# Drone with its own docking station

**Who needs it**
- Grid operators, water boards and city works departments that inspect remote sites daily, with nobody on site. They buy by tender, so each figure below will be checked at acceptance, and their own staff do the upkeep.

**What it is**
- A camera quadcopter and a weatherproof station that shelters, cools and recharges it.
- 3,000 sets a year. Cost matters: a middle-priced product, built to last.

**Flight**
- Payload 240 g; at most 2.5 kg in the air with it.
- 25 minutes of hovering with the payload, on 80 % of the charge.
- Stabilised daylight and thermal pictures, from straight ahead to straight down.
- Take-off and landing in wind up to 12 m/s.

**Station**
- Closed: at most 750 × 850 mm in plan and 850 mm high, sensors included. Open: at most 1.9 m long.
- At most 65 kg without the aircraft.
- Bolts to a concrete plinth with four M10 anchors; the pattern is ours to choose. Stands in storms of 40 m/s.
- Opens within 10 seconds, also in 12 m/s of wind.
- IP56 when closed. Works from −20 to +45 °C.

**Charging and power**
- The aircraft settles and charges without help, from 15 to 95 % within 30 minutes.
- 230 V mains, 800 W at most.
- After a mains failure it stays in contact for 3 hours and can still take in an aircraft.

**Safety and upkeep**
- Moving parts press on a trapped hand with at most 150 N.
- A technician can open a dead station from outside with hand tools.
- Electrics can be reached without lifting the station off its plinth.

---

## What the hover asks of the rotors

The aircraft weighs 1.85 kg and 2.09 kg with its payload, or 20.5 N. Four rotors of 330 mm sweep 0.342 m², so the ideal power is 20.5^1.5 / √(2 × 1.225 × 0.342) = 101 W. At an overall efficiency of one half that is 203 W, and 233 W with 30 W for the electronics. A six-cell pack of 22.1 V and 6.77 Ah holds 150 Wh; 80 % of it gives 31 minutes. Rotors of 254 mm would need 294 W and give 24 minutes, which is too few. Larger ones don't fit: the motors stand 342 mm apart fore and aft, which leaves 12 mm between the tips.

## A box smaller than the spread rotors

Spread, the rotors cover 342 + 330 = 672 mm lengthwise. Across they cover 383 + 330 = 713 mm. With 40 mm of double wall at each end and the 110 mm positioning antenna beside the box, that makes 752 × 823 mm, over the limit either way round and before any clearance. So each blade turns on a pivot, and the closing covers push the blades in while the rotors creep round. This needs no folding motors and no rotor position sensors.

A sliding roof would leave walls round the pad. The rotors sweep 713 mm across and the box is about 578 mm wide inside, so the aircraft couldn't land. The walls must leave with the roof.

One large lid would weigh about 13 kg. Open, it needs 13 × 9.81 × 0.3 = 38 N m, plus 11 N m for wind on its upright roof. That exceeds the 46 N m of the drive below, and it puts a wall beside the landing. Two half covers, hinged low on the ends, stand only 420 mm high when open. The landed rotors turn at about 540 mm.

## Turning a cover through 90 degrees

A hinge motor would need a brake to hold a cover shut in a storm. I use an electric push rod with a self-locking screw: 2,000 N, stroke 105 mm, of which 100 are used. Its pin sits 210 mm from the hinge.

The worst place is fully open, where the rod's lever is only 23 mm. The cover needs 6.5 × 9.81 × 0.3 = 19 N m, or about 820 N. Wind of 12 m/s adds some 8 N m, against 46 available. At 14°/s a stroke takes 6.4 s. The lever grows to 91 mm as the cover shuts, so the controller cuts the current and holds the torque to 40 N m over the last 30°.

Two steel plates join the rods' anchors, so most of their opposed thrust closes inside the plates. At the rod's peak of 3,100 N, each of a cover's four hinge bushes takes 775 N on 10 × 4 mm, or 19 MPa of its 80.

For a dead station, an eye bolt holds the rod's pin in an open notch. Its nut lies behind a plug in the cover's back. With the nut off, the cover swings free; the left one goes first, since its edge laps over the right one's. One stopped half-way would drop its 6.5 kg on whoever reaches under it, so a stay must hold it first.

## Settling on the charger

Exposed contacts would need cleaning after every wet landing, so the aircraft charges by induction. The coils must then line up. Two humps slope at 31°, steep enough for plastic to slide, into a trough whose flat floor leaves the feet about 5 mm a side. The aircraft aims 25 mm aft, slides down a ramp and meets a nose stop. Transmitter and coil end up about 11 mm apart. At 12 A, 80 % of 6.77 Ah takes 27 minutes.

## Rain, ice and heat

A hollow bulb seals each end of the pad, a folding wiper each side, and a stepped rubber collar with gutters the seam between the covers. PTC foils of 20 W at the seam and 2 × 10 W at the end rims keep collar and bulbs from freezing; the side wipers have no heater, and need one if trials show that they freeze fast. Rain that enters the pad's air slots while the covers are open runs through the ducts into the evaporator's box and its drain. A bulkhead keeps this wet bay apart from the electrics.

A 300 W compressor cools the cabin and the returning battery. For frost, about 1.3 m² of double wall at 2.5 W/m²K and 30 K loses 98 W; the heater gives 100 W. That leaves no room for error in the estimate, so the loss is to be measured and the heater enlarged if need be.

## Rotors, arms and camera

Direct-drive outrunners need no gears. Each gives 42 W at about 3,700 rpm, or 0.11 N m against 0.15 rated. The pack's 30 A allow roughly twice the loaded weight in thrust.

The arms rise steeply so that the rotors clear the humps. Each is a tube of PA6-GF30 in two halves, split along its middle so that the cavity can be moulded and the wires laid in. The upper half carries the motor.

The camera hangs on silicone dampers and three direct motors. Its 154 g, 5 mm out of balance, ask 0.0076 N m of the 0.02 rated. Tilt reaches 90° up and down.

The payload stands on the aircraft's back, between beacon and antenna tower. The skin of 1.3 mm would give an M3 screw under three turns, so four posts on 50 × 30 mm carry brass inserts and take screws 5 mm deep. A landing at 3 g loads them with 7 N in all. A payload up to 60 mm high stays below the rotors. Above 18 mm it shades the satellite antenna, and reception is then to be tested.

## Making 3,000 a year

Moulds pay at this volume for the covers, liners, pad and end walls, all in ASA, and for the fuselage in PC-ABS. Most sheet parts stay on laser, punch and brake, which need no dies of their own: galvanised steel for the frame, aluminium 5052 for panels and partitions, S235 for the feet and the hinges' brackets and arms. The pad and end walls are screwed through slots with 2 mm of travel each way; from the pad's middle to a screw, ASA grows about 1.2 mm more than steel over 40 K.

Compressor, coils, fans, power supply, push rods, bearings, motor windings, cells and cameras are bought.

## Leads that cross moving joints

Three leads enter each cover through a pocket in the end wall and cross the hinge in a free loop. Each passes a 16 mm hole that lets its plug through before a slit grommet closes it. Motor leads run inside the arms, and the gimbal's lead through the hollow shafts of its motors.

## Building and reaching it

The floor comes first, then bulkhead, end frames, rack and electrics. The cooling unit is brazed and charged on a bench and lowered in whole. End walls, push rods, deck, panels and pad follow, then the covers. A door of 300 × 200 mm in the rear panel opens on to the breakers and the control board. For the power supply and the radio the whole rear panel is unscrewed.

## Check against the brief

- **Payload, flying mass:** met; 240 g on four M3 inserts, 2.09 kg.
- **Hover:** 31 minutes by calculation; to be tested.
- **Pictures:** the view range is met; steadiness to be tested.
- **Flying in 12 m/s:** to be tested.
- **Size:** met; closed 643 × 745 × 746 mm, open 1.70 m.
- **Station mass:** met by calculation; 55 kg, or 59 with the second battery.
- **Anchors and storm:** four 14 mm holes on 456 × 366 mm take the M10 anchors. A wind of 40 m/s tips with 500 N × 0.34 m = 170 N m. The weight holds 99, and the anchors take the rest with about 100 N each. So the anchoring is met by calculation; how the shut covers stand such a wind is to be tested.
- **Opening:** buzzer and lamps warn first, for 3 s at most; with 6.4 s of travel that makes 9.4 s of the 10. There is torque to spare in the wind, but the rods' speed is to be tested; if it falls short, the warning must be cut.
- **IP56, −20 to +45 °C:** to be tested. The buzzer's IP65 falls short against water; an IP66 one must replace it.
- **Settling, charging:** the slide into place and the folding of the blades are to be tested, and so are the 27 minutes, which need the full current up to 95 %. The 30 allowed need 10.8 A on average; if the cells taper below that, the pack must be changed.
- **Mains:** charger 360, compressor 302, fans 18, radio, control and status lamps about 31 and losses 50 make 761 W. The losses are estimated and only 39 W are left, so the draw is to be measured; above 800 W the compressor must slow during charging. Recharging the backup battery must wait.
- **Mains failure:** met by calculation when warm; 144 Wh, less losses, carries 28 W for about 3.7 hours with the lamps off. In frost, missed by calculation: at −20 °C lead-acid gives about half, or 1.9 hours. A second such battery would restore the 3.7, to be tested; it adds 3.8 kg and needs room. The same battery feeds the push rods: opening and shutting take 2 × 60 W × 13 s = 0.4 Wh of some 20 left after 3 hours. So taking in an aircraft is met by calculation when warm; in frost it needs the second battery too.
- **Trapped hand:** missed. Where the covers meet, 40 N m gives 80 N at the roof and 135 N at the side. Lower down, where a cover's side edge passes the pad, it is 170 N and more. Buzzer, lamps and backing off at the limit reduce the risk but don't remove it. Pressure-sensitive strips along each cover's side edges, and on the back that comes down as it opens, must stop and reverse the rod; whether they keep it below 150 N is to be tested.
- **Hand release, access:** met for a shut cover; part of the electrics needs the rear panel off.
- **Cost, life:** not costed, and the lives of pack, push rods and seals aren't shown; both must be worked out before release.

There are three more weak spots, all open. A landing more than 25 mm too far forward misses the nose stop, so the covers stay open until the left one's camera sees the stop bare, with no foot on it or before it; feet in their place are hidden behind it. Otherwise the aircraft lifts off and tries again; after three misses it stays down and the station calls its operator. Whether the camera tells this surely is to be tested. The push rods' drivers would overheat if run without pauses, which the controller must enforce; their length is still to be set. The arm halves locate on close-fitting posts whose fit needs trial mouldings before release.

## Trapped hands, falling cover, cold battery, wet buzzer

The model below still lacks strips, stay, second battery and IP66 buzzer. All four hold up its release: two guard people, the others are checked at acceptance. Still to be worked out are the strips' section and leads, the stay's grip on a cover at any angle, and the battery's place: beside the first it would stand in front of the breakers or in the way of the mains lead.

design.py (build123d, millimetres) builds the pieces and their assembly, and ends with product, the parts list, where each made piece names the folder of its shop programs. Its other words: bodies: what moves as one, the first standing still; joins: how the copies of a body hold; joints: a tree, each at 0 in the pose drawn; stops: copies that meet at the end of a range; loops: pins that close a linkage; cables: drawn only; order: each copy with the way it comes from, and how far; show: about six seconds of the product at work; bends: pressed aside as the other moves; carries: the load of its use; yearly: how many are made in a year; spec: the ratings, loads, sizes and flows of such a product; drives: what moves each axis; tools: tool points with their payload; balances: it walks, flies, swims or balances. Part 1 of 5:

FILE: design.py
"""Drone in a box: a weatherproof station with two tipping covers, and the quadcopter that it cools and charges."""
import functools
import math

from build123d import *
from build123d.topology import SkipClean


# ---- Station body. X is the opening direction, Y runs along the hinges.
BODY_X, BODY_Y = 262, 285  # half sizes over the panels
FOOT_H, BODY_TOP = 58, 329
PANEL_T, FRAME_T, BRACKET_T, WALL_T = 1.5, 2, 3, 3
WALL_X = BODY_X - PANEL_T  # outer face of an end wall
CLINCH_HOLE, POST_D, POST_H = {3: 4.2, 4: 5.4, 6: 8.7}, 7.1, 4  # self-clinching nuts by thread; M4 standoffs, which are the gaskets' stops
PANEL_Y, PANEL_FOAM, DOOR_FOAM = BODY_Y - PANEL_T, 3, 3.5  # inner face of a long panel; foam squeezed to 2 and to 2.5
FRAME_X, FRAME_Y, DOOR_Y = WALL_X - WALL_T, PANEL_Y - POST_H + FRAME_T, PANEL_Y + POST_H
FLOOR_Z, DECK_Z = FOOT_H + FRAME_T, BODY_TOP - FRAME_T
FOOT_X, FOOT_Y = (130, 263), (123, 283)
FOOT_RIBS, FOOT_RIB = (164, 198, 232), (20, 6, 2)  # places; length, width and height of the emboss
FOOT_SCREWS = [(200, 265), (112, 150), (112, 215)]
PANEL_SCREWS = [(245, 119), (245, 201), (245, 284), (218, 320)]
SILL_SCREWS, EAVE_SCREWS = [(x, 72) for x in range(-218, 219, 109)], [(x, PANEL_SCREWS[3][1]) for x in (-90, 0, 90)]  # rear panel
RETURN_Y, RETURN_SCREWS = 272, (87, 162, 237, 312)
GROWTH = 2  # each way, in the slots of the large mouldings: their scatter, and 40 K against the steel
JAMB_W, JAMB_Z, FRAME_GAP = 26, 70, 1  # the end frames' flanges behind the long panels
FRAME_SCREW_X, FRAME_SCREW_Y = 242, (-160, -58, 160)
BULKHEAD_Y, RACK_Y, BULKHEAD_SCREWS = -76, 78, (-200, 200)
TRIM = (506, 16, 75)  # length, height, middle

# ---- Grille, about its middle
GRILLE_Z, GRILLE_HALF, GRILLE_CORNER, GRILLE_H, GRILLE_T = 209, (228, 118), 43, 12, 2.5
GRILLE_RIM, MULLION = 12, (-111, -73)
MESH_SEAT, MESH_T, MESH_HOLE, MESH_PITCH = 6, 1, 4, (6, 5.2)
MESH_SCREWS = [(-168, 96), (-207, 55), (-206, -96), (89, 96), (168, 96), (207, 55), (206, -96)]
MULLION_SCREW = (-92, 98)
VENT_FAN, VENT_HOLE = (-172, 52), (191, 322)
LEDGES, LOUVRE = [((-58, 193), 60), ((-58, 193), 21), ((58, 188), -19), ((-204, -120), 16), ((-194, -120), -102)], ((67, 176), (-69, -47))  # x, z

# ---- End wall
WELL_Y, WELL_Z, WELL_BACK = (-29, 69), (101, 316), 165
POCKET_Y, POCKET_TOP, POCKET_DEPTH = 142, 237, 23
SWITCH_AT, PLUG_D, PLUG_HOLE, DRIP_LUG = (-64, 298), 30, 24, ((-13, 6), (317, 326))
CABLE_HOLES, ACTUATOR_LEAD, CABLE_TIE = [(86, 225), (107, 225), (128, 225)], (52, 250), (79, 174)
LEAD_HOLE = 16  # lets a lead's plug through before its slit grommet goes in

# ---- Landing pad
RIM_HALF, RIM_TOP = (263, 286), 357
PAD_HALF, PAD_TOP, PAD_LEAN = (254, 266), 403, (9, 6)  # at the rim's top; degrees
TROUGH = [(49, 352), (69, 394), (229, 490)]  # y, z
HUMP_PLAN, HUMP_R, HUMP_LEAN = [(240, 30), (240, 99), (140, 216)], 90, 13
RIDGE_TOP, RIDGE_SLOPE = 422, 8
PAD_SCREW = (254, 277)
HUMP_PANEL = [(128, 400), (90, 455, 30)]  # x, z
RAMP, NOSE_STOP, RAMP_Y = [(69.5, 350), (126, 401, 4), (132, 350)], [(-99, 350), (-95.5, 360, 2), (-85, 360, 2), (-81.5, 350)], 40  # x, z
STUB_D, STUB_HOLE = 9.9, 13  # the charger's presence sensor
SIDE_SEAL = [(0, 416), (25, 414), (70, 407), (120, 401), (160, 398), (200, 397)]  # x, z
SIDE_SEAL_Y, CLAMP_X, CLAMP_Z = 284, 217, 395
END_SEAL_Z, END_SEAL_D, END_SEAL_L, END_SEAL_NECK = 341, 16, 534, 3
WIPER_T, WIPER_PRESS = 1.2, 1.5

# ---- Cooling and electrics inside the body
SUPPLY_X, RETURN_X, DUCT_Y = 90, -70, -140
AIR_SLOTS, SLOT_W = [(range(-12, 85, 12), (-70, -51.5)), (range(-126, -53, 12), (-160, -90))], 8  # supply beside the aircraft's belly, then return
DUCTS, DUCT_SIDES = {"supply": (-28, 143), "return": (-150, -31)}, (-191, -45)
CABIN_HEATER, RIM_HEATER = (107, 60, 15), (500, 14, 1)  # the first size lies between the screws
COLD_BOX_X, COLD_BOX_Y, COLD_BOX_Z = (-110, 140), 50, 205
HARNESS, HARNESS_HOLE = (25, 178), 40  # x, z
LANES, LANE_R = {"compressor": (160, 7), "inverter": (115, 3), "near fan": (-110, 4), "far fan": (-70, 4), "cold box": (-25, 6),
                 "antenna": (208, 5), "gauge": (25, 5), "lamps": (72, 5)}, 13  # angle and diameter of each cable in the bulkhead
COMPRESSOR, MOUNTS, MOUNT_H = (-180, -175), (34, 46), 15
CONDENSER_X, CONDENSER_Z, SHROUD_Y, COLLAR_T = (-62, 192), (92, 305), -245, 12
CONDENSER_FANS, CONDENSER_PORT = [(2, 205), (128, 205)], (-95, SHROUD_Y - 15)
SUCTION_PORT, COIL_PORTS = (-112, -125), [(5, -165), (5, -125)]
PIPE_D, PIPE_R, COIL_MOUTH, COIL_X = 6, 12, 105, (-20, 30)
LOOP_LEGS, LOOP_Z = (52, 86), (125, 265)  # the discharge pipe's spring loop, from the compressor's axis
SERVICE_PORT, SWITCH_PORT = (SUCTION_PORT[0], -160, 105), (-76, CONDENSER_PORT[1], 227)
FLOOR_SLOTS, FLOOD_SENSOR = ([*range(-84, 1, 12), *range(48, 85, 12)], (-210, -110)), (200, 130)
DRAIN, WEEPS, COLD_BOX_LEAD = (24, -190), [(-80, -262), (80, -262), (-80, -100), (200, -100)], (110, DUCT_Y)
ANCHOR_SCREWS, STRAP_SCREWS, SHROUD_SCREWS = (110, 31), [(0, 122), (0, 256)], [(x, SHROUD_Y + 14) for x in (-40, 80)]
BACKUP, BACKUP_Y = (151, 98, 100), 189
SUPPLY_AT, CONTROL_AT, RAIL_AT, RADIO_AT = (-115, 241), (125, 250), (135, 135), (-150, 118)  # x, z on the rack
SUPPLY_EARS, RADIO_EARS, CHARGER_EARS, EAR_T = (95, 70), (61, 28), (91, 30), 2
RAIL_HALF, RAIL_SCREW, MODULE_PITCH = 70, 63, 37
CONTROL_BOARD, CONTROL_HOLES, BOARD_R = (160, 100, 1.6), (74, 44), 3
CONTROL_PLUGS = {"supply": (-69, -28), "stop": (-69, -8), "right rod": (-58, 41), "left rod": (-40, 41), "fans": (-23, 42), "cold box": (34, 41),
                 "lamps": (14, 42), "heaters": (-11, 42), "radio": (56, 42), "compressor": (72, 22), "charger": (72, 4), "probe": (72, -14), "buzzer": (45, -25),
                 "flood": (72, -28), "right switch": (30, -42), "left switch": (48, -42)}
EARTH_STUD, CHARGER_LEADS, HEATER_LEAD, AIR_PROBE = (-190, 220), [(30, 135), (55, 135)], (80, 135), (110, 150)
BONDS = {"floor": (170, 190), "rack": (160, 78), "panel": (-222, 150), "door": (-100, -50)}  # earth studs, each on its own sheet
DOOR_HALF, DOOR_AT = (150, 100), (-62, 195)  # on the rear panel, seen from outside
GLANDS, STOP_AT, BUZZER_AT, MAST_X, MAST_LEAD_Z = [(175, 110), (135, 110)], (155, 190), (205, 190), 140, 236
BAY_VENTS = [(210, 112), (205, 290)]  # low and high, for the backup battery's gas

# ---- Covers, about the hinge and as if opened by 90 degrees: X runs to the roof, Z to the seam
HINGE_X, HINGE_Y, HINGE_Z = 275, 215, 104
COVER_SWING, COVER_RAISED = 90, (2.8, 5.6)  # right, left
COVER_Y, COVER_BACK, COVER_CREASE, SHELL_T = 299, -44, -6, 3.5
ROOF = [(-50, 484), (130, 503), (310, 511)]  # z, x
NOTCH = [(1, -46), (-12, -6), (1, 35), (179, 37), (231, 90), (235, 235)]
SEAM = {"right": [(299, 272), (354, 240)], "left": [(353, 306)]}
LAMP_AT, LAMP_SIZE = (345, 282), (52, 13)
LINER_T, LINER_Y, LINER_ROOF, LINER_FLOOR, LINER_START = 2.7, 289, 478, -4, 26
SHELF = (350, 75)
LINER_BOX, LINER_BOX_TOP = [(254, 29), (303, 73), (303, 122), (380, 122)], 33
LIP_TOP, BAND_Z, BAND_STEP = 270, 274, 7
BAND_HOLES = (-208, -104, 0, 104, 208)
GUIDE_X, GUIDE_SCREWS, GUIDE_KNEE, GUIDE_LEAD = 362, [(-55, 254), (-42, 249), (-24, 260), (52, 260)], 266, 15
SEAM_TAB, EDGE_FRAME = ((386, 316), (406, 306)), (268, 50, 12)  # the left liner's tab: x, z; the frame's x, length and width
SIDE_HOLES = {"right": [(263, 205)], "left": [(418, 294), (331, 281), (266, 205)]}  # x, z
ROOF_HOLES, ROOF_HOLE_Z, BOX_HOLES, FLOOR_HOLES = (-225, -116, 116, 225), 122, (303, 31), (253, 62)
PAN_X, PAN_Y, PAN_Z = (22, 280), 248, -31  # reinforcing pan
PAN_SCREWS = [(x, y) for x in (130, 255) for y in (-215, -75, 75, 215)]
LINER_SCREWS = [(x, y) for x in (60, 205) for y in (-150, 150)]
ARM_SCREWS, LUG_X, LUG_SCREWS = (45, 85), (30, 270), (45, 150, 255)
GAUGE_HOLE = 21
GAUGE_Z, CAMERA_Z = 60, 243

# ---- Cover drive
PIN_D, BUSH_D, HINGE_ARM_W, HINGE_BRACKET_W = 10, 12, 46, 37.4
HINGE_SCREWS, HINGE_POST_Z, HINGE_POST_STUD = (-29, 3), (65, 322), 312
ROD_LEVER, ANCHOR = 210, (190, 137)  # anchor x, z
EYE_W, FORK_GAP, PIN_FLOAT = 21, 22, 1  # the float takes up bending and coating
EYE_BOLT = (20, 12, 40)  # DIN 444 M10: diameter and width of the eye, length

# ---- Aircraft, about the middle of its underside: the nose points to -X
HOVER_Z, HOVER_ROLL, SOLE_Z = 590, -1.75, 6
SKIN_T, WAIST_Z, WAIST_Y, ARM_RISE = 1.3, 87, 52, 0.62
NOSE_X, NOSE_RISE = -100, 0.2
BACK = [(-164, 15, 96.5, 103.5), (-160, 24, 93, 106), (-148, 31, 89, 111), (-125, 36, 82, 115), (-100, 44, 73, 116), (-70, 51, 62, 116),
        (-20, 51, 60, 113), (30, 51, 60, 109), (63, 50, 66, 104), (80, 42, 78, 97), (86.5, 28, 83.5, 90.5)]  # x, half width, bottom, top
KEEL_X, KEEL_Y, KEEL_Z, KEEL_R = (-86, 83), 45, 12, 10
BELLY_SEAM = [(-100, 28), (35, 22), (40, 22), (100, 34)]
MOTORS = {"front": (-177, 191.5, 183), "rear": (165, 171.5, 171)}
ARM_SWEEP = {"front": -0.64, "rear": 0.9}  # x for each mm of y
ARM_HALF = {"front": (14, 11), "rear": (16, 13)}  # along x, at root and tip
ARM_HIGH, ARM_SEAM, SCREW_SEAT, PILOT = (12, 8), 70, 1.4, 1
ARM_ROOT, SLEEVE_Y, CUP_FLOOR = 45, 57, 2  # the spigot's end, the start of its socket, and what the screws clamp
ROOT_SCREWS, HALF_SCREWS, ARM_RIBS = (51, 64), (80, 22), (-5.2, -2.6, 0, 2.6, 5.2)  # y; y, and distance from the motor; across the arm
POD_R, POD_H, POD_SEAM, MOTOR_PCD = 17, 22, 3.5, 20
FIN_Y, FIN_Z, FIN_HALF, LINK_ANTENNA = 115, (3, 29), ((10, 3.8), (5.5, 2.8)), (7, 21, 0.8)
TOWER_X, TOWER_Y, TOWER_TOP = (22, 62), 19, 139
VENTS = [(-50, -29), (-26, -5), (-2, 19)]
TOP_BOSSES = [(x, y) for x in (-124, -95, -19) for y in (-18, 18)]
PAYLOAD_SCREWS, PAYLOAD_Z, PAYLOAD_INSERT = [(x, y) for x in (-55, -5) for y in (-15, 15)], 121, (4.6, 4)  # diameter and length of an M3 insert, as set; it is melted into a moulded hole of 4
SIDE_EYES, EYE_D, EYE_SEAT = [(-38, 34), (25, 31)], 11, KEEL_Y - 0.2
BARREL_D, BARREL_FLAT, NOSE_EYE, NOSE_EYE_D = 9, 3.8, (-164.5, 19), 7
REAR_EYE, DOWN_EYES = (77, 29, 20), (-66, 44)
TOP_LUGS, LOW_LUGS, LUG_Y = (-58, 28), (-68, 52), 38.5
MAIN_BOARD, MAIN_BOARD_AT, MAIN_HOLES = (88, 60, 1.2), (-11, 19.5), (39, 25)
MAIN_PLUGS = {"supply": (-39.5, 13), "gimbal": (-40, -1), "receiver": (-39.6, -13.5), "fan": (-33, -9), "beacon": (-33, -16), "link": (-32, 12), "nose": (-25.5, 0)}
RF_PLUGS, COIL, CONTROLLER = [(-20, y) for y in (-15.5, 15.5, -10, 10)], (90, 66, 3), (34, 40, 18)
CAMERA_PLUGS, PROCESSOR = [(-28, -24), (-28, 24), (28, -24), (28, 24), (40, -12), (40, 12), (-32, 0), (40, 0)], (30, 30, 4)
MOTOR_BOARD, MOTOR_BOARD_Z = (96, 85, 1.6), 84
MOTOR_PLUGS, SOCKET_X, SOCKET_BLADES = (37.5, 26.8), -36, range(-16, 17, 4)  # on the motor board
LINK_PLUGS = {"charge": (-43.6, -7.1), "supply": (-43.6, 3.4), "link": (-43.6, 14), "gauge": (-43.6, -16.2)}
BATTERY_X, BATTERY_Y, BATTERY_Z = (-46, 84), 32, (37, 81)
CAP_SCREWS, POWER_KEY = [(y, z) for y in (-26, 26) for z in (43, 76)], ((-12, -3), (48, 56))
LATCH_Z, LATCH_H, LATCH_T, LATCH_FOOT = 55.5, 20, 2, 20
CELLS, CELL, CELL_PAD_X, BLADE_REACH = 6, (125, 58.4, 6), 13, 5  # the stack has 9 % of room to swell, and more toward the rear
FAN_X, FAN, TRAY_WAY, SEAL_X = -65, (35, 10, 29), (-57.5, 28), (-63, 47)  # size, thickness and screw pitch of the fan

# ---- Rotors
BELL_D, BELL_Z, SHAFT_D = 31, (4, 22), 4
BELL_T, BELL_TOP_T, BEARING_SEAT = 0.9, 3.5, [(4.8, 0), (4.494, 0.3), (4.494, 4), (3.75, 4)]  # radius and depth: 9 N7 for bearing 684
STATOR_D, STATOR_Z, END_TURNS, BEARING_Z = 26, (5.5, 16.5), 1.5, (0, 14)
BLADE_PIVOT, BLADE_ROOT_T, BLADE_FOLD = 10, 3, (-139, 142)
BLADE = [(4, 7, 0, 0, 2.4), (12, 9, 0, 1, 2.2), (24, 16, 0, 9, 2.1), (42, 29, 2, 20, 2.1), (62, 31, 2, 17, 2), (88, 27, 1, 13, 1.8),
         (115, 21, 1, 11, 1.5), (140, 14, 3, 9, 1.2), (155, 6, 7, 8, 1)]  # radius from the pivot, chord, sweep, pitch angle, thickness
ROTORS = {"front left": ("front", -1, -1, -2), "front right": ("front", 1, 1, 66),
          "rear left": ("rear", -1, 1, 82), "rear right": ("rear", 1, -1, 83)}  # arm, side, sense, angle

# ---- Gimbal, about the camera's middle
GIMBAL = (-139, 0, 49)
HEAD_HALF, HEAD_R = (26, 28, 27), 9
HEAD_SCREW = 18.5
TILT_PIN = (2.97, 8, 0.3)  # diameter, length and lead-in: a slip fit in bearing 683
FORK_Y, FORK_X, FORK_T, FORK_H, CAP_D = 35, 31, 4, 16, 21
SERVO_D, SERVO_H, SERVO_HOLES = 20, 7, 11
PAN_ARM_T, PAN_ARM_TOP = 2, 39
DAMPERS, DAMPER_H = [(-6, -14), (-6, 14), (27, -17), (27, 17)], 8

X, Y, Z = Vector(1, 0, 0), Vector(0, 1, 0), Vector(0, 0, 1)
BOTH = (-1, 1)
CUT = Mode.SUBTRACT


# ======== Features that many pieces share
def tan(degrees):
    return math.tan(math.radians(degrees))


def aim(at, way):
    """The place at a point, with its Z along a direction."""
    return Plane(at, z_dir=way).location


def across_x(x):
    """Sketch plane with coordinates y, z."""
    return Plane.YZ.offset(x)


def across_y(y):
    """Sketch plane with coordinates x, z; it looks to -Y."""
    return Plane.XZ.offset(-y)


def level(z):
    return Plane.XY.offset(z)


def outline(points, r=0):
    """A polygon; r, or a third number of a point, rounds the corner."""
    face = Face(Wire.make_polygon([p[:2] for p in points]))
    for p in points:
        if radius := (p[2] if len(p) > 2 else r):
            face = face.fillet_2d(radius, [face.vertices().sort_by_distance((*p[:2], 0))[0]])
    return face if face.normal_at().Z > 0 else -face


def corners(xs, ys):
    return [(xs[0], ys[0]), (xs[1], ys[0]), (xs[1], ys[1]), (xs[0], ys[1])]


def span(half, middle=0):
    return middle - half, middle + half


def shrunk(points, by):
    """The corners of an anticlockwise polygon whose sides have moved inward."""
    moved = []
    for before, here, after in zip(points[-1:] + points[:-1], points, points[1:] + points[:1]):
        a, b = (Z.cross(Vector(q[:2]) - Vector(p[:2])).normalized() for p, q in ((before, here), (here, after)))
        corner = Vector(here[:2]) + (a + b) * (by / (1 + a.dot(b)))
        radius = here[2] if len(here) > 2 else 0
        moved.append((corner.X, corner.Y, radius and max(radius - math.copysign(1, a.cross(b).Z) * by, 0.6)))
    return moved


def rounded(points, r):
    return [(*p, r) for p in points]


def slot(width, travel):
    """A long hole along X that lets a screw move so far each way."""
    return rounded(corners(span(width / 2 + travel), span(width / 2)), width / 2 - 0.2)


def drafted(points, plane, depth, draft, inset=0):
    """A prism on an anticlockwise polygon that narrows by the draft angle as it leaves the plane."""
    ends = [plane.offset(at) * outline(shrunk(points, inset + abs(at) * tan(draft))).outer_wire() for at in (0, depth)]
    return Solid.make_loft(ends, ruled=True)


def prism(points, plane, depth, r=0):
    return Solid.extrude(plane * outline(points, r), plane.z_dir * depth)


def block(xs, ys, zs):
    (x0, x1), (y0, y1), (z0, z1) = sorted(xs), sorted(ys), sorted(zs)
    return Solid.make_box(x1 - x0, y1 - y0, z1 - z0, Plane((x0, y0, z0)))


def rod(d, start, way, length, draft=0):
    """A cylinder, or with draft a cone that narrows along its way."""
    plane = Plane(start, z_dir=way)
    return Solid.make_cone(d / 2, d / 2 - length * tan(draft), length, plane) if draft else Solid.make_cylinder(d / 2, length, plane)


def holes(d, starts, way, depth, draft=0):
    add([rod(d, start, way, depth, draft) for start in starts], mode=CUT)


def turned(profile, mode=Mode.ADD):
    """Revolves a profile of radius, z about Z."""
    revolve(Plane.XZ * outline(profile), Axis.Z, mode=mode)


def flange(start, end, out, up, t, height):
    """A right-angle bend of inner radius t with its leg. Start and end lie on the outer corner; the flat ends 2 t short of it."""
    k = math.sqrt(0.5)
    at = lambda a, b: Vector(start) + out * a + up * b
    edges = [Edge.make_three_point_arc(at(-2 * t, 0), at(2 * t * (k - 1), 2 * t * (1 - k)), at(0, 2 * t)),
             *Wire.make_polygon([at(0, 2 * t), at(0, height), at(-t, height), at(-t, 2 * t)], close=False).edges(),
             Edge.make_three_point_arc(at(-t, 2 * t), at(t * (k - 2), t * (2 - k)), at(-2 * t, t)), Edge.make_line(at(-2 * t, t), at(-2 * t, 0))]
    add(Solid.extrude(Face(Wire(edges)), Vector(end) - Vector(start)))


def pebble(facets, r, inset=0):
    """A convex body, symmetric about XZ, between facets (point, outward normal), with all edges rounded."""
    core = block(span(900), span(900), span(900))
    for (x, y, z), (a, b, c) in facets:
        for side in BOTH if b else (1,):
            normal = Vector(a, side * b, c).normalized()
            core = core.split(Plane(Vector(x, side * y, z) - normal * r, z_dir=normal), Keep.BOTTOM)
    return core.offset_3d([], r - inset, kind=Kind.ARC)


def eased(rows, count):
    """More rows, on curves that pass through the given ones without overshooting."""
    steps = [math.dist(a, b) for a, b in zip(rows, rows[1:])]
    rates = [[(v - u) / h for u, v in zip(a, b)] for a, b, h in zip(rows, rows[1:], steps)]
    slopes = [rates[0], *([2 * p * q / (p + q) if p * q > 0 else 0 for p, q in zip(a, b)] for a, b in zip(rates, rates[1:])), rates[-1]]
    out = []
    for i in range(count):
        s, k = i * sum(steps) / (count - 1), 0
        while k < len(steps) - 1 and s > steps[k]:
            s, k = s - steps[k], k + 1
        t, h = s / steps[k], steps[k]
        out.append([(1 + 2 * t) * (1 - t) ** 2 * a + t * (1 - t) ** 2 * h * p + t * t * (3 - 2 * t) * b + t * t * (t - 1) * h * q
                    for a, b, p, q in zip(rows[k], rows[k + 1], slopes[k], slopes[k + 1])])
    return out


def oval(middle, wide, up, below, above, fullness, count=20):
    """A closed section about its middle: an ellipse at a fullness of 2."""
    points = []
    for k in range(count):
        c, s = math.sin(2 * math.pi * k / count), -math.cos(2 * math.pi * k / count)
        reach = (abs(c) ** fullness + abs(s) ** fullness) ** (-1 / fullness)
        points.append(Vector(middle) + wide * (c * reach) + up * (s * reach * (above if s > 0 else below)))
    return Wire([Edge.make_spline(points, periodic=True, parameters=list(range(count + 1)))])


def four(x, y):
    return [(a * x, b * y) for a in BOTH for b in BOTH]


# ======== Standard parts
def make_screw(d, length, head, high, kind="button"):
    """ISO 7380 button head, pan head, or pan-head tapping screw."""
    r, tip = d / 2, 0.8 * d if kind == "tapping" else 0.12 * d
    with BuildPart() as screw:
        turned([(0, -length), (0.1 * d if kind == "tapping" else r - tip, -length), (r, tip - length), (r, 0), (head / 2, 0),
                (head / 2, high * (0.15 if kind == "button" else 0.45)), (0.43 * head, high * (0.5 if kind == "button" else 0.75)), (0.25 * head, high), (0, high)])
        if kind == "button":
            add(prism(hexagon(0.625 * d), level(high), -0.6 * high), mode=CUT)
        else:
            add([block(span(a * head), span(b * head), (0.4 * high, high)) for a, b in ((0.22, 0.05), (0.05, 0.22))], mode=CUT)
    return screw.part


def hexagon(flats):
    return [(flats / math.sqrt(3) * math.cos(k * math.pi / 3), flats / math.sqrt(3) * math.sin(k * math.pi / 3)) for k in range(6)]


def make_ring(bore, outside, high):
    with BuildPart() as ring:
        turned(corners((bore / 2, outside / 2), (0, high)))
    return ring.part


def make_clinch_nut(d, shank, outside, high):
    with BuildPart() as nut:
        turned([(d / 2, -0.9), (shank / 2, -0.9), (shank / 2, 0), (outside / 2, 0), (outside / 2, high), (d / 2, high)])
    return nut.part


def make_clip(groove, outside, thick):
    """DIN 6799; it opens toward +X."""
    with BuildPart() as clip:
        turned(corners((groove / 2, outside / 2), (0, thick)))
        add(block((0, outside), span(0.42 * groove), (0, thick)), mode=CUT)
    return clip.part


def make_bush():
    with BuildPart() as bush:
        turned([(PIN_D / 2, -BRACKET_T), (BUSH_D / 2, -BRACKET_T), (BUSH_D / 2, 0), (8.5, 0), (8.5, 1), (PIN_D / 2, 1)])
    return bush.part


def make_blade_screw():
    with BuildPart() as screw:
        turned([(0, -8), (1.5, -8), (1.5, -4.6), (2, -4.6), (2, 0), (3.5, 0), (3.5, 1.6), (0, 1.6)])
        add(prism(hexagon(2), level(1.6), -1.2), mode=CUT)
    return screw.part


def make_fan(size, thick, pitch, hole):
    with BuildPart() as fan:
        add(prism(corners(span(size / 2), span(size / 2)), level(0), thick, size / 20))
        holes(0.94 * size, [(0, 0)], Z, thick)
        holes(hole, four(pitch / 2, pitch / 2), Z, thick)
        add(rod(0.4 * size, (0, 0), Z, thick - 1))
        add([block(span(a * size), span(b * size), (0, thick / 10)) for a, b in ((0.48, 0.02), (0.02, 0.48))])
        vane = Pos(0, 0, 0.55 * thick) * Rot(35, 0, 0) * block((0.17 * size, 0.44 * size), span(0.085 * size), span(0.4))
        add([Rot(0, 0, k * 360 / 7) * vane for k in range(7)])
    return fan.part


def make_gland():
    with BuildPart() as gland:
        turned([(5, -9), (10, -9), (10, 0), (11, 0), (11, 22, 5), (5, 22)])
        add([prism(hexagon(24), level(z), 5) - rod(10, (0, 0, z), Z, 5) for z in (0, 10)])
    return gland.part


def make_bay_vent():
    with BuildPart() as vent:
        turned([(0, 4), (6, 4), (6, -9), (10, -9), (10, 0), (13, 0), (13, 4), (10, 4), (10, 7), (15, 7), (15, 16, 4), (0, 16)])
    return vent.part


def make_eye_bolt():
    """DIN 444, about its eye; the shank points to -Z."""
    d, width, length = EYE_BOLT
    with BuildPart() as bolt:
        add([rod(d, (0, -width / 2, 0), Y, width), rod(PIN_D, (0, 0), -Z, length)])
        holes(PIN_D, [(0, -width / 2, 0)], Y, width)
    return bolt.part


def make_cable_tie():
    """On its adhesive mount; the cable runs along Y."""
    with BuildPart() as tie:
        add([prism(corners(span(9.5), span(9.5)), level(0), 2, 2), block(span(4), span(4), (2, 5)), rod(9, (0, -2, 8), Y, 4), block(span(3), span(3), (12, 17))])
        holes(7, [(0, -4, 8)], Y, 8)
    return tie.part


def make_lock_nut(d, flats, high, collar=0):
    with BuildPart() as nut:
        add([prism(hexagon(flats), level(0), high), rod(0.9 * flats, (0, 0), Z, high + collar)])
        holes(d, [(0, 0)], Z, high + collar)
    return nut.part


def make_stop_button():
    with BuildPart() as button:
        turned([(0, -30), (10, -30), (10, -12), (11, -12), (11, 0), (15, 0), (15, 10), (10, 10), (10, 18), (20, 18), (20, 30, 6), (0, 30)])
    return button.part


def make_buzzer():
    with BuildPart() as buzzer:
        turned([(0, -30), (10, -30), (10, -12), (11, -12), (11, 0), (14.5, 0), (14.5, 12, 3), (4, 12), (4, 9), (0, 9)])
    return buzzer.part


def make_rubber_mount():
    with BuildPart() as mount:
        turned([(3, 0), (10, 0), (10, MOUNT_H), (3, MOUNT_H), (3, MOUNT_H - 7), (0, MOUNT_H - 7), (0, 7), (3, 7)])
    return mount.part


def make_case(size, r, screws=()):
    """A boxed unit standing on z = 0, with an ear for each M4 screw."""
    with BuildPart() as case:
        add(prism(corners(span(size[0] / 2), span(size[1] / 2)), level(0), size[2], r))
        for x, y in screws:
            add(prism(corners(span(9, x), span(9, y)), level(0), EAR_T, 2))
            holes(4.5, [(x, y)], Z, EAR_T)
    return case.part


# ======== Station: panels, grille and pad
def side_panel():
    """The blank of the two long panels, with returns over the end walls."""
    add(block(span(BODY_X - 2 * PANEL_T), (-BODY_Y, -PANEL_Y), (FOOT_H, BODY_TOP)))
    for s in BOTH:
        flange((s * BODY_X, -BODY_Y, FOOT_H), (s * BODY_X, -BODY_Y, BODY_TOP), X * s, Y, PANEL_T, 25)
        holes(4.5, [(s * x, -BODY_Y, z) for x, z in PANEL_SCREWS], Y, PANEL_T)
        holes(4.5, [(s * BODY_X, -RETURN_Y, z) for z in RETURN_SCREWS], X * -s, PANEL_T)


def air_ways():
    """Openings behind the meshes, about the grille's middle."""
    upper = [outline(corners(xs, zs), 3) for xs in ((-60, 10), (16, 74), (80, 139), (145, 190)) for zs in ((25, 56), (64, 88))]
    lower = [outline([(58, -23, 3), (58, -100, 45), (118, -100, 3), (118, -23, 3)]), outline([(124, -23, 3), (124, -100, 3), (188, -100, 45), (188, -23, 3)])]
    intake = [outline(corners((-194, -126), (-98, 8)), 6), Face(Wire.make_circle(27, Plane(VENT_FAN)))]
    return upper + lower + intake


def make_vent_panel():
    with BuildPart() as panel:
        side_panel()
        face = Plane((0, -PANEL_Y, GRILLE_Z), X, -Y)
        extrude([face * way for way in air_ways()], PANEL_T, dir=-Y, mode=CUT)
        holes(CLINCH_HOLE[4], [face.from_local_coords(p) for p in [*MESH_SCREWS, MULLION_SCREW]], -Y, PANEL_T)
        holes(4.5, [face.from_local_coords(Vector(VENT_FAN) + p) for p in four(25, 25)], -Y, PANEL_T)  # 60 mm fan
        holes(5, [(VENT_HOLE[0], -PANEL_Y, VENT_HOLE[1])], -Y, PANEL_T)
    return panel.part


def grille_outline(inset=0, xs=None):
    """The grille's corners; xs cuts a window out of them."""
    a, b = GRILLE_HALF
    full = shrunk(rounded([(-a, -b), (a, -b), (a, b - GRILLE_CORNER), (a - GRILLE_CORNER, b), (GRILLE_CORNER - a, b), (-a, b - GRILLE_CORNER)], 19), inset)
    if xs == "narrow":
        return [full[0], (MULLION[0], inset - b, 8), (MULLION[0], b - inset, 8), *full[4:]]
    if xs == "wide":
        return [(MULLION[1], inset - b, 8), *full[1:4], (MULLION[1], b - inset, 8)]
    return full


def grille_relief(inset=0):
    """The raised frame and mullion."""
    frame = drafted(grille_outline(), level(0), GRILLE_H - inset, 5, inset)
    return frame.cut(*(drafted(grille_outline(GRILLE_RIM, w), level(0), GRILLE_H, -3, -inset) for w in ("narrow", "wide")))


def make_grille_frame():
    with BuildPart() as grille:
        add(grille_relief())
        fillet(grille.faces().sort_by(Axis.Z)[-1].edges(), 2)
        add(grille_relief(GRILLE_T), mode=CUT)
        extrude([outline(shrunk(grille_outline(GRILLE_RIM, w), -1)) for w in ("narrow", "wide")], GRILLE_T)
        extrude(air_ways(), GRILLE_T, dir=Z, mode=CUT)
        add([drafted(corners(xs, span(1, z)), level(GRILLE_T), MESH_SEAT - GRILLE_T - 0.5, 2) for xs, z in LEDGES])
        add(prism(corners(*LOUVRE), level(0), GRILLE_T, 3))
        add([rod(10, (*p, 0), Z, MESH_SEAT, 2) for p in MESH_SCREWS])
        add(rod(15, (*MULLION_SCREW, GRILLE_H - 1), -Z, GRILLE_H - 1, 2))
        holes(10.5, [(*MULLION_SCREW, GRILLE_H)], -Z, GRILLE_H - 4, 2)
        holes(4.7, [(*p, 0) for p in [*MESH_SCREWS, MULLION_SCREW]], Z, MESH_SEAT, 1)
        holes(9, [Vector(VENT_FAN) + p for p in four(25, 25)], Z, GRILLE_T)
    return grille.part


def mesh_edge(window):
    return [p[:2] for p in shrunk(grille_outline(GRILLE_RIM, window), 0.5)]


def mesh_outline(window):
    """The mesh's edge with its square corners cropped."""
    edge, cropped = [Vector(p) for p in mesh_edge(window)], []
    for before, here, after in zip(edge[-1:] + edge[:-1], edge, edge[1:] + edge[:1]):
        a, b = (before - here).normalized(), (after - here).normalized()
        cropped += [here + a * 5, here + b * 5] if abs(a.dot(b)) < 0.1 else [here]
    return [(p.X, p.Y) for p in cropped]


def mesh_screws(window):
    return [p for p in MESH_SCREWS if (p[0] < MULLION[0]) == (window == "narrow")]


def mesh_holes(window):
    """Staggered holes inside a plain margin, clear of the screws."""
    field = [p[:2] for p in shrunk(mesh_outline(window), MESH_HOLE)]
    inside = lambda x, y: all((b[0] - a[0]) * (y - a[1]) >= (b[1] - a[1]) * (x - a[0]) for a, b in zip(field, field[1:] + field[:1]))
    grid = [((i + j % 2 / 2) * MESH_PITCH[0], j * MESH_PITCH[1]) for j in range(-22, 23) for i in range(-40, 41)]
    return [p for p in grid if inside(*p) and all(math.dist(p, s) > 6.5 for s in mesh_screws(window))]


def mesh(window):
    circles = [(p, MESH_HOLE) for p in mesh_holes(window)] + [(p, 4.5) for p in mesh_screws(window)]
    with SkipClean(), BuildPart() as sheet:
        pierced = outline(mesh_outline(window)).cut(*(Face(Wire.make_circle(d / 2, Plane(p))) for p, d in circles))
        extrude(pierced, MESH_T, dir=Z, clean=False)
    return sheet.part


def make_narrow_mesh():
    return mesh("narrow")


def make_wide_mesh():
    return mesh("wide")


def recess(grow=0):
    """The actuator's well and the cable pocket beside it."""
    face = across_x(WALL_X)
    well = drafted(rounded(corners(WELL_Y, WELL_Z), 7), face, WELL_BACK - WALL_X - grow, 1, -grow)
    return well.fuse(drafted(rounded(corners((WELL_Y[1] - 30, POCKET_Y), (WELL_Z[0] + 12, POCKET_TOP)), 9), face, -POCKET_DEPTH - grow, 2, -grow))


def make_end_wall():
    with BuildPart() as wall:
        add(block((FRAME_X, WALL_X), span(PANEL_Y - PANEL_T - GROWTH), (FOOT_H, DECK_Z)))
        add([recess(WALL_T), drafted(rounded(corners(*DRIP_LUG), 2), across_x(WALL_X), 2, 5)])
        add([recess(), drafted(rounded(corners(*DRIP_LUG), 2), across_x(FRAME_X), 2, 5, 2)], mode=CUT)
        add(prism(corners(span(16), span(19, ANCHOR[1])), across_x(WELL_BACK), -WALL_T, 2), mode=CUT)  # anchor plates pass
        add([prism(corners(span(19 + GROWTH, s * HINGE_Y), span(26, HINGE_Z - 13)), across_x(FRAME_X), WALL_T, 1.5) for s in BOTH], mode=CUT)
        add([block((FRAME_X, WALL_X), span(5 + GROWTH, s * PAD_SCREW[1]), (DECK_Z - 2.5, DECK_Z)) for s in BOTH], mode=CUT)  # nuts of the pad
        add([Pos(0, s * RETURN_Y, z) * prism(slot(5, GROWTH), across_x(FRAME_X), WALL_T) for s in BOTH for z in RETURN_SCREWS], mode=CUT)
        holes(PLUG_HOLE, [(FRAME_X, *SWITCH_AT)], X, WALL_T)
        holes(LEAD_HOLE, [*((WALL_X - POCKET_DEPTH, *p) for p in CABLE_HOLES), (WELL_BACK, *ACTUATOR_LEAD)], -X, WALL_T)
    return wall.part


def domed_plug(wall, hollow):
    r, dome = PLUG_HOLE / 2, PLUG_D / 2
    inside = [(0, 0), (r - 2, 0), (r - 2, -5)] if hollow else [(0, -5)]
    with BuildPart() as plug:
        turned([*inside, (r - 0.5, -5), (r + 0.5, -wall - 0.2), (r - 0.05, -wall), (r - 0.05, 0), (dome, 0), (dome, 1), (dome - 4, 2.5, 6), (0, 2.5)])
    return plug.part


def make_cover_switch():
    """Senses the magnet of a cover that is shut."""
    return domed_plug(WALL_T, hollow=False)


def make_release_plug():
    """In a cover's back, over the nut that frees the cover from its push rod."""
    return domed_plug(SHELL_T, hollow=True)


def make_trim_strip():
    with BuildPart() as strip:
        add(block(span(TRIM[0] / 2), span(TRIM[1] / 2), (0, 1)))
    return strip.part


def trough(inset=0):
    (a, floor), knee, top = TROUGH
    section = [(-a, floor, 6), (a, floor, 6), (*knee, 22), top, (top[0], 520), (-top[0], 520), (-top[0], top[1]), (-knee[0], knee[1], 22)]
    return prism(shrunk(section, -inset), across_x(-300), 600)


def mound(inset=0):
    """The two humps before the trough parts them."""
    _, (end, neck), (flat, wide) = HUMP_PLAN
    plan = [(end, neck, 20), (flat, wide, HUMP_R), (-flat, wide, HUMP_R), (-end, neck, 20)]
    return drafted(plan + [(-x, -y, r) for x, y, r in plan], level(PAD_TOP - 12), 90, HUMP_LEAN, inset - 6)


@functools.cache
def pad_body(inset=0):
    """Rim, table and funnel. With an inset, the room below them."""
    (a, b), (lean_x, lean_y), low = PAD_HALF, PAD_LEAN, BODY_TOP - bool(inset)
    sides = [((s * a, 0, RIM_TOP), (s, 0, tan(lean_x))) for s in BOTH] + [((0, b, RIM_TOP), (0, 1, tan(lean_y))), ((0, 0, 335), (0, 0, -1))]
    gable = [((0, 0, RIDGE_TOP), (s * tan(RIDGE_SLOPE), 0, 1)) for s in BOTH]
    table = pebble([*sides, ((0, 0, PAD_TOP), (0, 0, 1))], 7, inset)
    ridge = pebble([*gable, ((0, b - 1, RIM_TOP), (0, 1, tan(lean_y))), ((0, 0, 375), (0, 0, -1)), *(((s * 190, 0, 0), (s, 0, 0)) for s in BOTH)], 6, inset)
    humps = mound(inset).cut(trough(inset))
    humps = [hump.fillet(5 - inset, [e for e in hump.edges() if min(v.Z for v in e.vertices()) > PAD_TOP + 3]) for hump in humps.solids()]
    with BuildPart() as body:
        add(drafted(rounded(corners(*map(span, RIM_HALF)), 6), level(low), RIM_TOP - inset - low, 1.5, inset))
        fillet(body.faces().sort_by(Axis.Z)[-1].edges(), 1 if inset else 2)
        add([table, ridge])
        add(trough(inset), mode=CUT)
        add(humps)
    return body.part


def centring(inset=0):
    """The aircraft sets down 25 aft of its place and slides down the ramp until its front feet meet the stop."""
    sides = drafted(corners(span(200), span(RAMP_Y)), level(345), 70, 2, inset)
    humps = [shrunk([(section[0][0] - 0.2, 340), (section[-1][0] + 0.2, 340), *section[::-1]], inset) for section in (RAMP, NOSE_STOP)]
    return [(prism(hump, across_y(RAMP_Y), 2 * RAMP_Y) & sides).solid().split(level(RAMP[0][1] - inset), Keep.TOP) for hump in humps]


def pad_wells(width, z, depth, draft):
    """Slots that point at the pad's middle: it grows, and stays centred."""
    return [drafted(slot(width, GROWTH), Plane((*p, z), (*p, 0), Z), depth, draft) for p in four(*PAD_SCREW)]


def pad_moulding():
    panel = prism(HUMP_PANEL + [(-p[0], *p[1:]) for p in HUMP_PANEL[::-1]], across_y(300), 600)
    with BuildPart() as pad:
        add([pad_body(), *centring(), *(mound(-0.5).cut(mound(1)) & panel).solids()])
        add([drafted(rounded(corners((220, 238), span(6, s * 42)), 3), level(350), 22, 3) for s in BOTH])  # end stops of the trough
        add(pad_body(WALL_T), mode=CUT)
        add([*centring(2.6), *(drafted(rounded(corners((220, 238), span(6, s * 42)), 3), level(348), 21, 3, 2.6) for s in BOTH)], mode=CUT)
        add([drafted(rounded(corners(span(3.5, x), span(3.7, y)), 1), level(PAD_TOP - 2), -10, 1) for x, y in four(CLAMP_X, flank_y(CLAMP_Z) - 6.3)])
        add(Compound(pad_wells(14.4, BODY_TOP, RIM_TOP - BODY_TOP - 2, -1)) & pad_body(1))
        add(pad_wells(9.2, RIM_TOP, BODY_TOP + WALL_T - RIM_TOP, 1), mode=CUT)
        add(pad_wells(4.5, BODY_TOP, WALL_T, 0), mode=CUT)
        add([drafted(rounded(corners(span(SLOT_W / 2, x), ys), 2.5), level(345), 115, -0.6, 0.5) for xs, ys in AIR_SLOTS for x in xs], mode=CUT)
    return pad.part


def pad_drillings():
    """Diameter, start, way and depth: the charger's presence sensor, then the clamps' screws."""
    clamps = [(2.8, (x * CLAMP_X, s * flank_y(CLAMP_Z), CLAMP_Z), Vector(0, -s, -tan(PAD_LEAN[1])).normalized(), 11) for x in BOTH for s in BOTH]
    return [(STUB_HOLE, (0, 0, TROUGH[0][1]), -Z, WALL_T), *clamps]


def make_landing_pad():
    return drilled(pad_moulding(), pad_drillings())


def make_charger():
    with BuildPart() as charger:
        add([make_case((170, 84, 19), 8, four(*CHARGER_EARS)), rod(STUB_D, (0, 0, 19), Z, 5.5)])
        chamfer(charger.faces().sort_by(Axis.Z)[-1].edges(), 1)
    return charger.part


def seam_block_body(inset=0):
    return drafted([(-35, 337, 1.5), (35, 337, 1.5), (6, 392, 2), (-6, 392, 2)], across_y(-258), 46 - inset, 2, inset)


def make_seam_block():
    """Fills the gap that the closed covers leave at the foot of their seam."""
    with BuildPart() as filler:
        add(seam_block_body())
        add(seam_block_body(2.5), mode=CUT)
        add(prism(pad_flank(), across_x(-50), 100), mode=CUT)
    return filler.part


def pad_flank(grow=0):
    """The pad's near side in section: y, z."""
    rim, table = RIM_HALF[1], PAD_HALF[1]
    return shrunk([(-rim, BODY_TOP), (-200, BODY_TOP), (-200, 410), (53 * tan(PAD_LEAN[1]) - table, 410), (-table, RIM_TOP),
                   ((RIM_TOP - BODY_TOP) * tan(1.5) - rim, RIM_TOP)], -grow)


def flank_y(z):
    return PAD_HALF[1] - (z - RIM_TOP) * tan(PAD_LEAN[1])


def seal_line():
    return [(-x, z) for x, z in SIDE_SEAL[:0:-1]] + SIDE_SEAL


def make_side_seal():
    """A bar that follows the pad's gable; the closed covers fold its thin wiper, which tapers off at both ends."""
    with BuildPart() as seal:
        sections = []
        for x, z in seal_line():
            tip = liner_side(z - HINGE_Z, HINGE_X - abs(x)) - (x >= 0) + WIPER_PRESS * (1 if abs(x) < SIDE_SEAL[-1][0] else -1)
            wiper = [(-tip, z + 3), (-tip, z + 3 - WIPER_T), (-SIDE_SEAL_Y, z + 2.7 - WIPER_T)]
            section = [(-flank_y(z - 10), z - 10), (-flank_y(z + 4), z + 4), *wiper, (-SIDE_SEAL_Y, z - 6, 4), (-268, z - 6.5), (-267, z - 10)]
            sections.append(across_x(x) * outline(section))
        loft(sections)
    return seal.part


def make_rear_side_seal():
    return mirrored(make_side_seal())


def make_seal_clamp():
    with BuildPart() as clamp:
        plan = rounded(corners(span(16.5), span(8)), 2)
        add(drafted(plan, level(0), 12, 2))
        add(drafted(plan, level(0), 10, 2, 2), mode=CUT)
        add(rod(8, (0, 0, 11), -Z, 11, 1))
        holes(4.2, [(0, 0, 0)], Z, 12, 0.7)
    return clamp.part


def end_seal_section():
    """A hollow bulb on a neck and a flat foot: x outward, y up. The closed cover squeezes it by a sixth."""
    with BuildSketch() as section:
        with Locations((END_SEAL_NECK, 0)):
            Rectangle(4, 8)
        with Locations((END_SEAL_D / 2 + END_SEAL_NECK, 0)):
            Circle(END_SEAL_D / 2)
            Circle(END_SEAL_D / 2 - 1.5, mode=CUT)
        with Locations((1, -2)):
            Rectangle(2, 20)
    return section.sketch.face()


def make_end_seal():
    with BuildPart() as seal:
        extrude(end_seal_section(), END_SEAL_L / 2, both=True)
    return seal.part


def foot():
    (x0, x1), (y0, y1), t = FOOT_X, FOOT_Y, BRACKET_T
    length, width, high = FOOT_RIB
    add(block((x0 + 2 * t, x1), (y0, y1 - 2 * t), (0, t)))
    flange((x0, y0, 0), (x0, y1 - 2 * t - 3, 0), -X, Z, t, FOOT_H - 2 * t)
    flange((x0 + t, y0, FOOT_H), (x0 + t, y1 - 45, FOOT_H), Z, -X, t, 31)
    flange((x0 + 2 * t + 3, y1, 0), (x1, y1, 0), Y, Z, t, FOOT_H - 2 * t)
    add(block((x0, x0 + 10), (y1 - t, y1), (2 * t + 1, FOOT_H - 2 * t)))
    flange((x0 + 2 * t + 3, y1, FOOT_H), (x1 - 8, y1, FOOT_H), Z, -Y, t, 28)
    for y in FOOT_RIBS:
        rib = rounded(corners(span(width / 2 + high, y), span(length / 2 + high, FOOT_H / 2)), high + 2)
        add(drafted(rib, across_x(x0 + t), high, 45))
        add(drafted(rib, across_x(x0), high, 45), mode=CUT)
    holes(CLINCH_HOLE[6], [(*p, FOOT_H) for p in FOOT_SCREWS], -Z, t)
    holes(14, [(x0 + 17, y1, 23)], -Y, t)
    holes(14, [(x0, y1 - 24, 23)], X, t)
    holes(14, [(x1 - 35, y0 + 60, 0)], Z, t)  # M10 anchor


def make_right_foot():
    with BuildPart() as bracket:
        foot()
    return bracket.part


def mirrored(part, plane=Plane.XZ):
    with BuildPart() as other:
        add(mirror(part, plane, mode=Mode.PRIVATE))
    return other.part


def make_left_foot():
    return mirrored(make_right_foot())


# ======== Covers
def cover_side(z):
    return COVER_Y + z * tan(1)

@functools.cache
def shell_body(inset=0):
    """A cover before its edge is cut: crowned roof, flat sides, and a back with wide blended bevels."""
    sections = []
    for z, x in ROOF:
        y = cover_side(z)
        plan = [(-60, -y), (x - 21, -y, 12), (x, 8 - y, 6), (x, y - 8, 6), (x - 21, y, 12), (-60, y)]
        sections.append(level(z) * outline(shrunk(plan, inset)).outer_wire())
    back = [((0, 0, COVER_BACK), (0, 0, -1)), ((0, COVER_Y, COVER_CREASE), (0, 1, -1)), ((489, 0, -25), (1, 0, -1.6)),
            ((419, COVER_Y, COVER_CREASE), (1, 1.05, -1)), ((-200, 0, 0), (-1, 0, 0)), ((0, 0, 400), (0, 0, 1)), ((700, 0, 0), (1, 0, 0)), ((0, 500, 0), (0, 1, 0))]
    with BuildPart() as body:
        add(Solid.make_loft(sections))
        add(pebble(back, 40, inset), mode=Mode.INTERSECT)
    return body.part


def beyond_edge(seam, grow=0, start=None):
    """All that lies beyond a cover's edge."""
    edge = NOTCH if start is None else [(start + 1, -46), (start, LINER_FLOOR - 1), (start + 1, NOTCH[2][1]), *NOTCH[3:]]
    edge = [(edge[0][0], -120), edge[0], *rounded(edge[1:], 10), *rounded(seam, 3)]
    return prism(shrunk([(-120, -120), *edge, (640, seam[-1][1]), (640, 420), (-120, 420)], -grow), across_y(420), 840)


def lamp_window(side, inset=0):
    x, y = LAMP_AT
    return drafted(rounded(corners(span(LAMP_SIZE[0] / 2, x), span(LAMP_SIZE[1] / 2, side * y)), 4), level(-36), 30, 2, inset)


def cover_shell(hand):
    with BuildPart() as shell:
        add(shell_body())
        add([shell_body(SHELL_T), beyond_edge(SEAM[hand])], mode=CUT)
        add([rod(9, (*p, COVER_BACK + SHELL_T - 1), Z, PAN_Z - COVER_BACK - SHELL_T + 1, 1) for p in PAN_SCREWS])
        holes(3.4, [(*p, PAN_Z) for p in PAN_SCREWS], -Z, 10.6, 0.5)
        add([lamp_window(s) for s in BOTH], mode=CUT)
        holes(PLUG_HOLE, [(ROD_LEVER, 0, COVER_BACK)], Z, SHELL_T)  # hand release
        if hand == "left":
            holes(GAUGE_HOLE, [(480, 0, GAUGE_Z)], X, 30)  # wind gauge
    return shell.part


def make_right_shell():
    return cover_shell("right")


def make_left_shell():
    return cover_shell("left")


def make_status_lamp():
    """A sealed strip of LEDs behind a window in the bevel."""
    with BuildPart() as lamp:
        add(prism(corners(span(32), span(13)), level(0), 4, 3))
    return lamp.part


def liner_side(x, z):
    return LINER_Y + z * tan(0.6) - (x - 240) * tan(1)


def guide_place(side):
    """A blade guide on the inside of the right liner."""
    normal = Vector(-side * tan(1), -1, side * tan(0.6))
    return Plane((GUIDE_X, side * (liner_side(GUIDE_X, 0) - 1), 0), (1, -side * tan(1), 0), normal).offset(PANEL_T * min(side, 0)).location


def guide_nuts():
    return [guide_place(s) * aim((*p, PANEL_T * max(s, 0)), Z * s) for s in BOTH for p in GUIDE_SCREWS]


def liner_tub(grow):
    return pebble([((240, LINER_Y, 0), (tan(1), 1, -tan(0.6))), ((LINER_ROOF, 0, LIP_TOP), (1, 0, -tan(1))), ((LINER_ROOF, 252, LIP_TOP), (1, 1, -tan(1.5))),
                   ((0, 0, -100), (0, 0, -1)), ((-100, 0, 0), (-1, 0, 0)), ((0, 0, 400), (0, 0, 1))], 30, -grow)


@functools.cache
def liner_room(hand, wall=0):
    """The room inside a liner; with a wall, the liner's outside. The right one reaches into the left one's widened band."""
    box = [(x, -y) for x, y in LINER_BOX] + LINER_BOX[::-1]
    with BuildPart() as room:
        add(liner_tub(wall - (hand == "right")))
        if hand == "left":
            add(liner_tub(wall + BAND_STEP - 1).split(level(BAND_Z - wall), Keep.TOP))
        steps = [(-200, -200), (600, -200), (600, SHELF[1]), (SHELF[0] + 3, SHELF[1], 5), (SHELF[0], LINER_FLOOR, 4), (-200, LINER_FLOOR)]
        add(prism(shrunk(steps, wall), across_y(400), 800), mode=CUT)
        for plan, top, r in [(rounded(box, 5), LINER_BOX_TOP, 3.5), *((rounded(corners((318, 420), span(80, s * 280)), 22), 62, 18) for s in BOTH)]:
            bulge = drafted(plan, level(-10), top + 10 - wall, 2, wall)
            add(bulge.fillet(r - wall, bulge.faces().sort_by(Axis.Z)[-1].edges()), mode=CUT)
        add([prism(shrunk([(s * 270, -21), (s * 320, -21), (s * 320, 29)][::s], wall), across_x(-100), 500) for s in BOTH], mode=CUT)
    return room.part


def left_slope(x):
    """A place on the sloping edge of the left cover; X runs up the edge."""
    (x0, z0), (x1, z1) = NOTCH[-1], SEAM["left"][0]
    along = Vector(1, 0, (z1 - z0) / (x1 - x0))
    return Plane(Vector(x0, 0, z0) + along * (x - x0), along, along.cross(Y))


def liner_seam(hand):
    """The left liner's edge runs on into a tab that enters the right shell."""
    (x, z), along = SEAM["left"][0], left_slope(0).x_dir
    return [(x + (SEAM_TAB[0][1] - z) * along.X / along.Z, SEAM_TAB[0][1]), *SEAM_TAB] if hand == "left" else [(297, LIP_TOP)]


def liner(hand):
    pan_top = PAN_Z + BRACKET_T
    with BuildPart() as skin:
        add(liner_room(hand, LINER_T))
        add([liner_room(hand), beyond_edge(liner_seam(hand), start=LINER_START)], mode=CUT)
        add([rod(17, (*p, LINER_FLOOR - 1), -Z, LINER_FLOOR - 1 - pan_top, 2) for p in LINER_SCREWS])
        holes(12, [(*p, LINER_FLOOR) for p in LINER_SCREWS], -Z, LINER_FLOOR - pan_top - LINER_T, 2)
        holes(4.5, [(*p, pan_top) for p in LINER_SCREWS], Z, LINER_T)
        add(prism(corners((50, ROD_LEVER + 23), (-22, 52)), level(LINER_FLOOR), -LINER_T, 6), mode=CUT)  # push rod
        add([rod(6, (*p, SHELF[1] - 1), -Z, 8, 1) for p in antenna_screws()])
        holes(2.3, [(*p, SHELF[1]) for p in antenna_screws()], -Z, 9)
        holes(LEAD_HOLE, [(90, y, LINER_FLOOR) for y, _ in CABLE_HOLES], -Z, LINER_T)
        holes(4.5, [(x, s * y, z) for (x, y), z in ((BOX_HOLES, LINER_BOX_TOP), (FLOOR_HOLES, LINER_FLOOR)) for s in BOTH], -Z, LINER_T)
    return skin.part


def liner_drillings(hand):
    """Diameter, start, way and depth; the first is a breather."""
    breather = [(9, (325, 0, LINER_BOX_TOP), -Z, LINER_T)]
    sides = [(6, (x, s * (liner_side(x, z) - 2 + (BAND_STEP - 1) * (z > BAND_Z)), z), Y * s, 6) for x, z in SIDE_HOLES[hand] for s in BOTH]
    if hand == "right":
        return breather + sides + [(3.4, at.position, -at.z_axis.direction, 6) for at in guide_nuts()]
    roof = [(6, (LINER_ROOF + 5, y, 295), X, 6) for y in BAND_HOLES] + [(6, (LINER_ROOF - 4, y, ROOF_HOLE_Z), X, 6) for y in ROOF_HOLES]
    return breather + sides + roof + [(8, (LINER_ROOF - 2, 0, CAMERA_Z), X, 6)]


def drilled(moulding, drillings):
    with BuildPart() as piece:
        add(moulding)
        add([rod(*hole) for hole in drillings], mode=CUT)
    return piece.part


def make_right_liner():
    return drilled(liner("right"), liner_drillings("right"))


def make_left_liner():
    return drilled(liner("left"), liner_drillings("left"))


def rim_cap(hand):
    """Closes the gap between shell and liner along the seam."""
    top = SEAM[hand][-1][1]
    with BuildPart() as cap:
        add(block((SEAM_TAB[1][0] + 2, 530), span(320), (top - 3, top)))
        add(shell_body(SHELL_T + 0.12), mode=Mode.INTERSECT)
        add(liner_tub(LINER_T + 0.1 + (BAND_STEP - 1 if hand == "left" else -1)), mode=CUT)
    return cap.part


def make_right_rim_cap():
    return rim_cap("right")


def make_left_rim_cap():
    return rim_cap("left")


def make_edge_frame():
    """Ties shell and liner together where they pass the seam block."""
    _, length, width = EDGE_FRAME
    with BuildPart() as frame:
        with BuildSketch():
            RectangleRounded(length, width, 2)
            RectangleRounded(length - 6, width - 6, 1, mode=CUT)
        extrude(amount=2)
    return frame.part
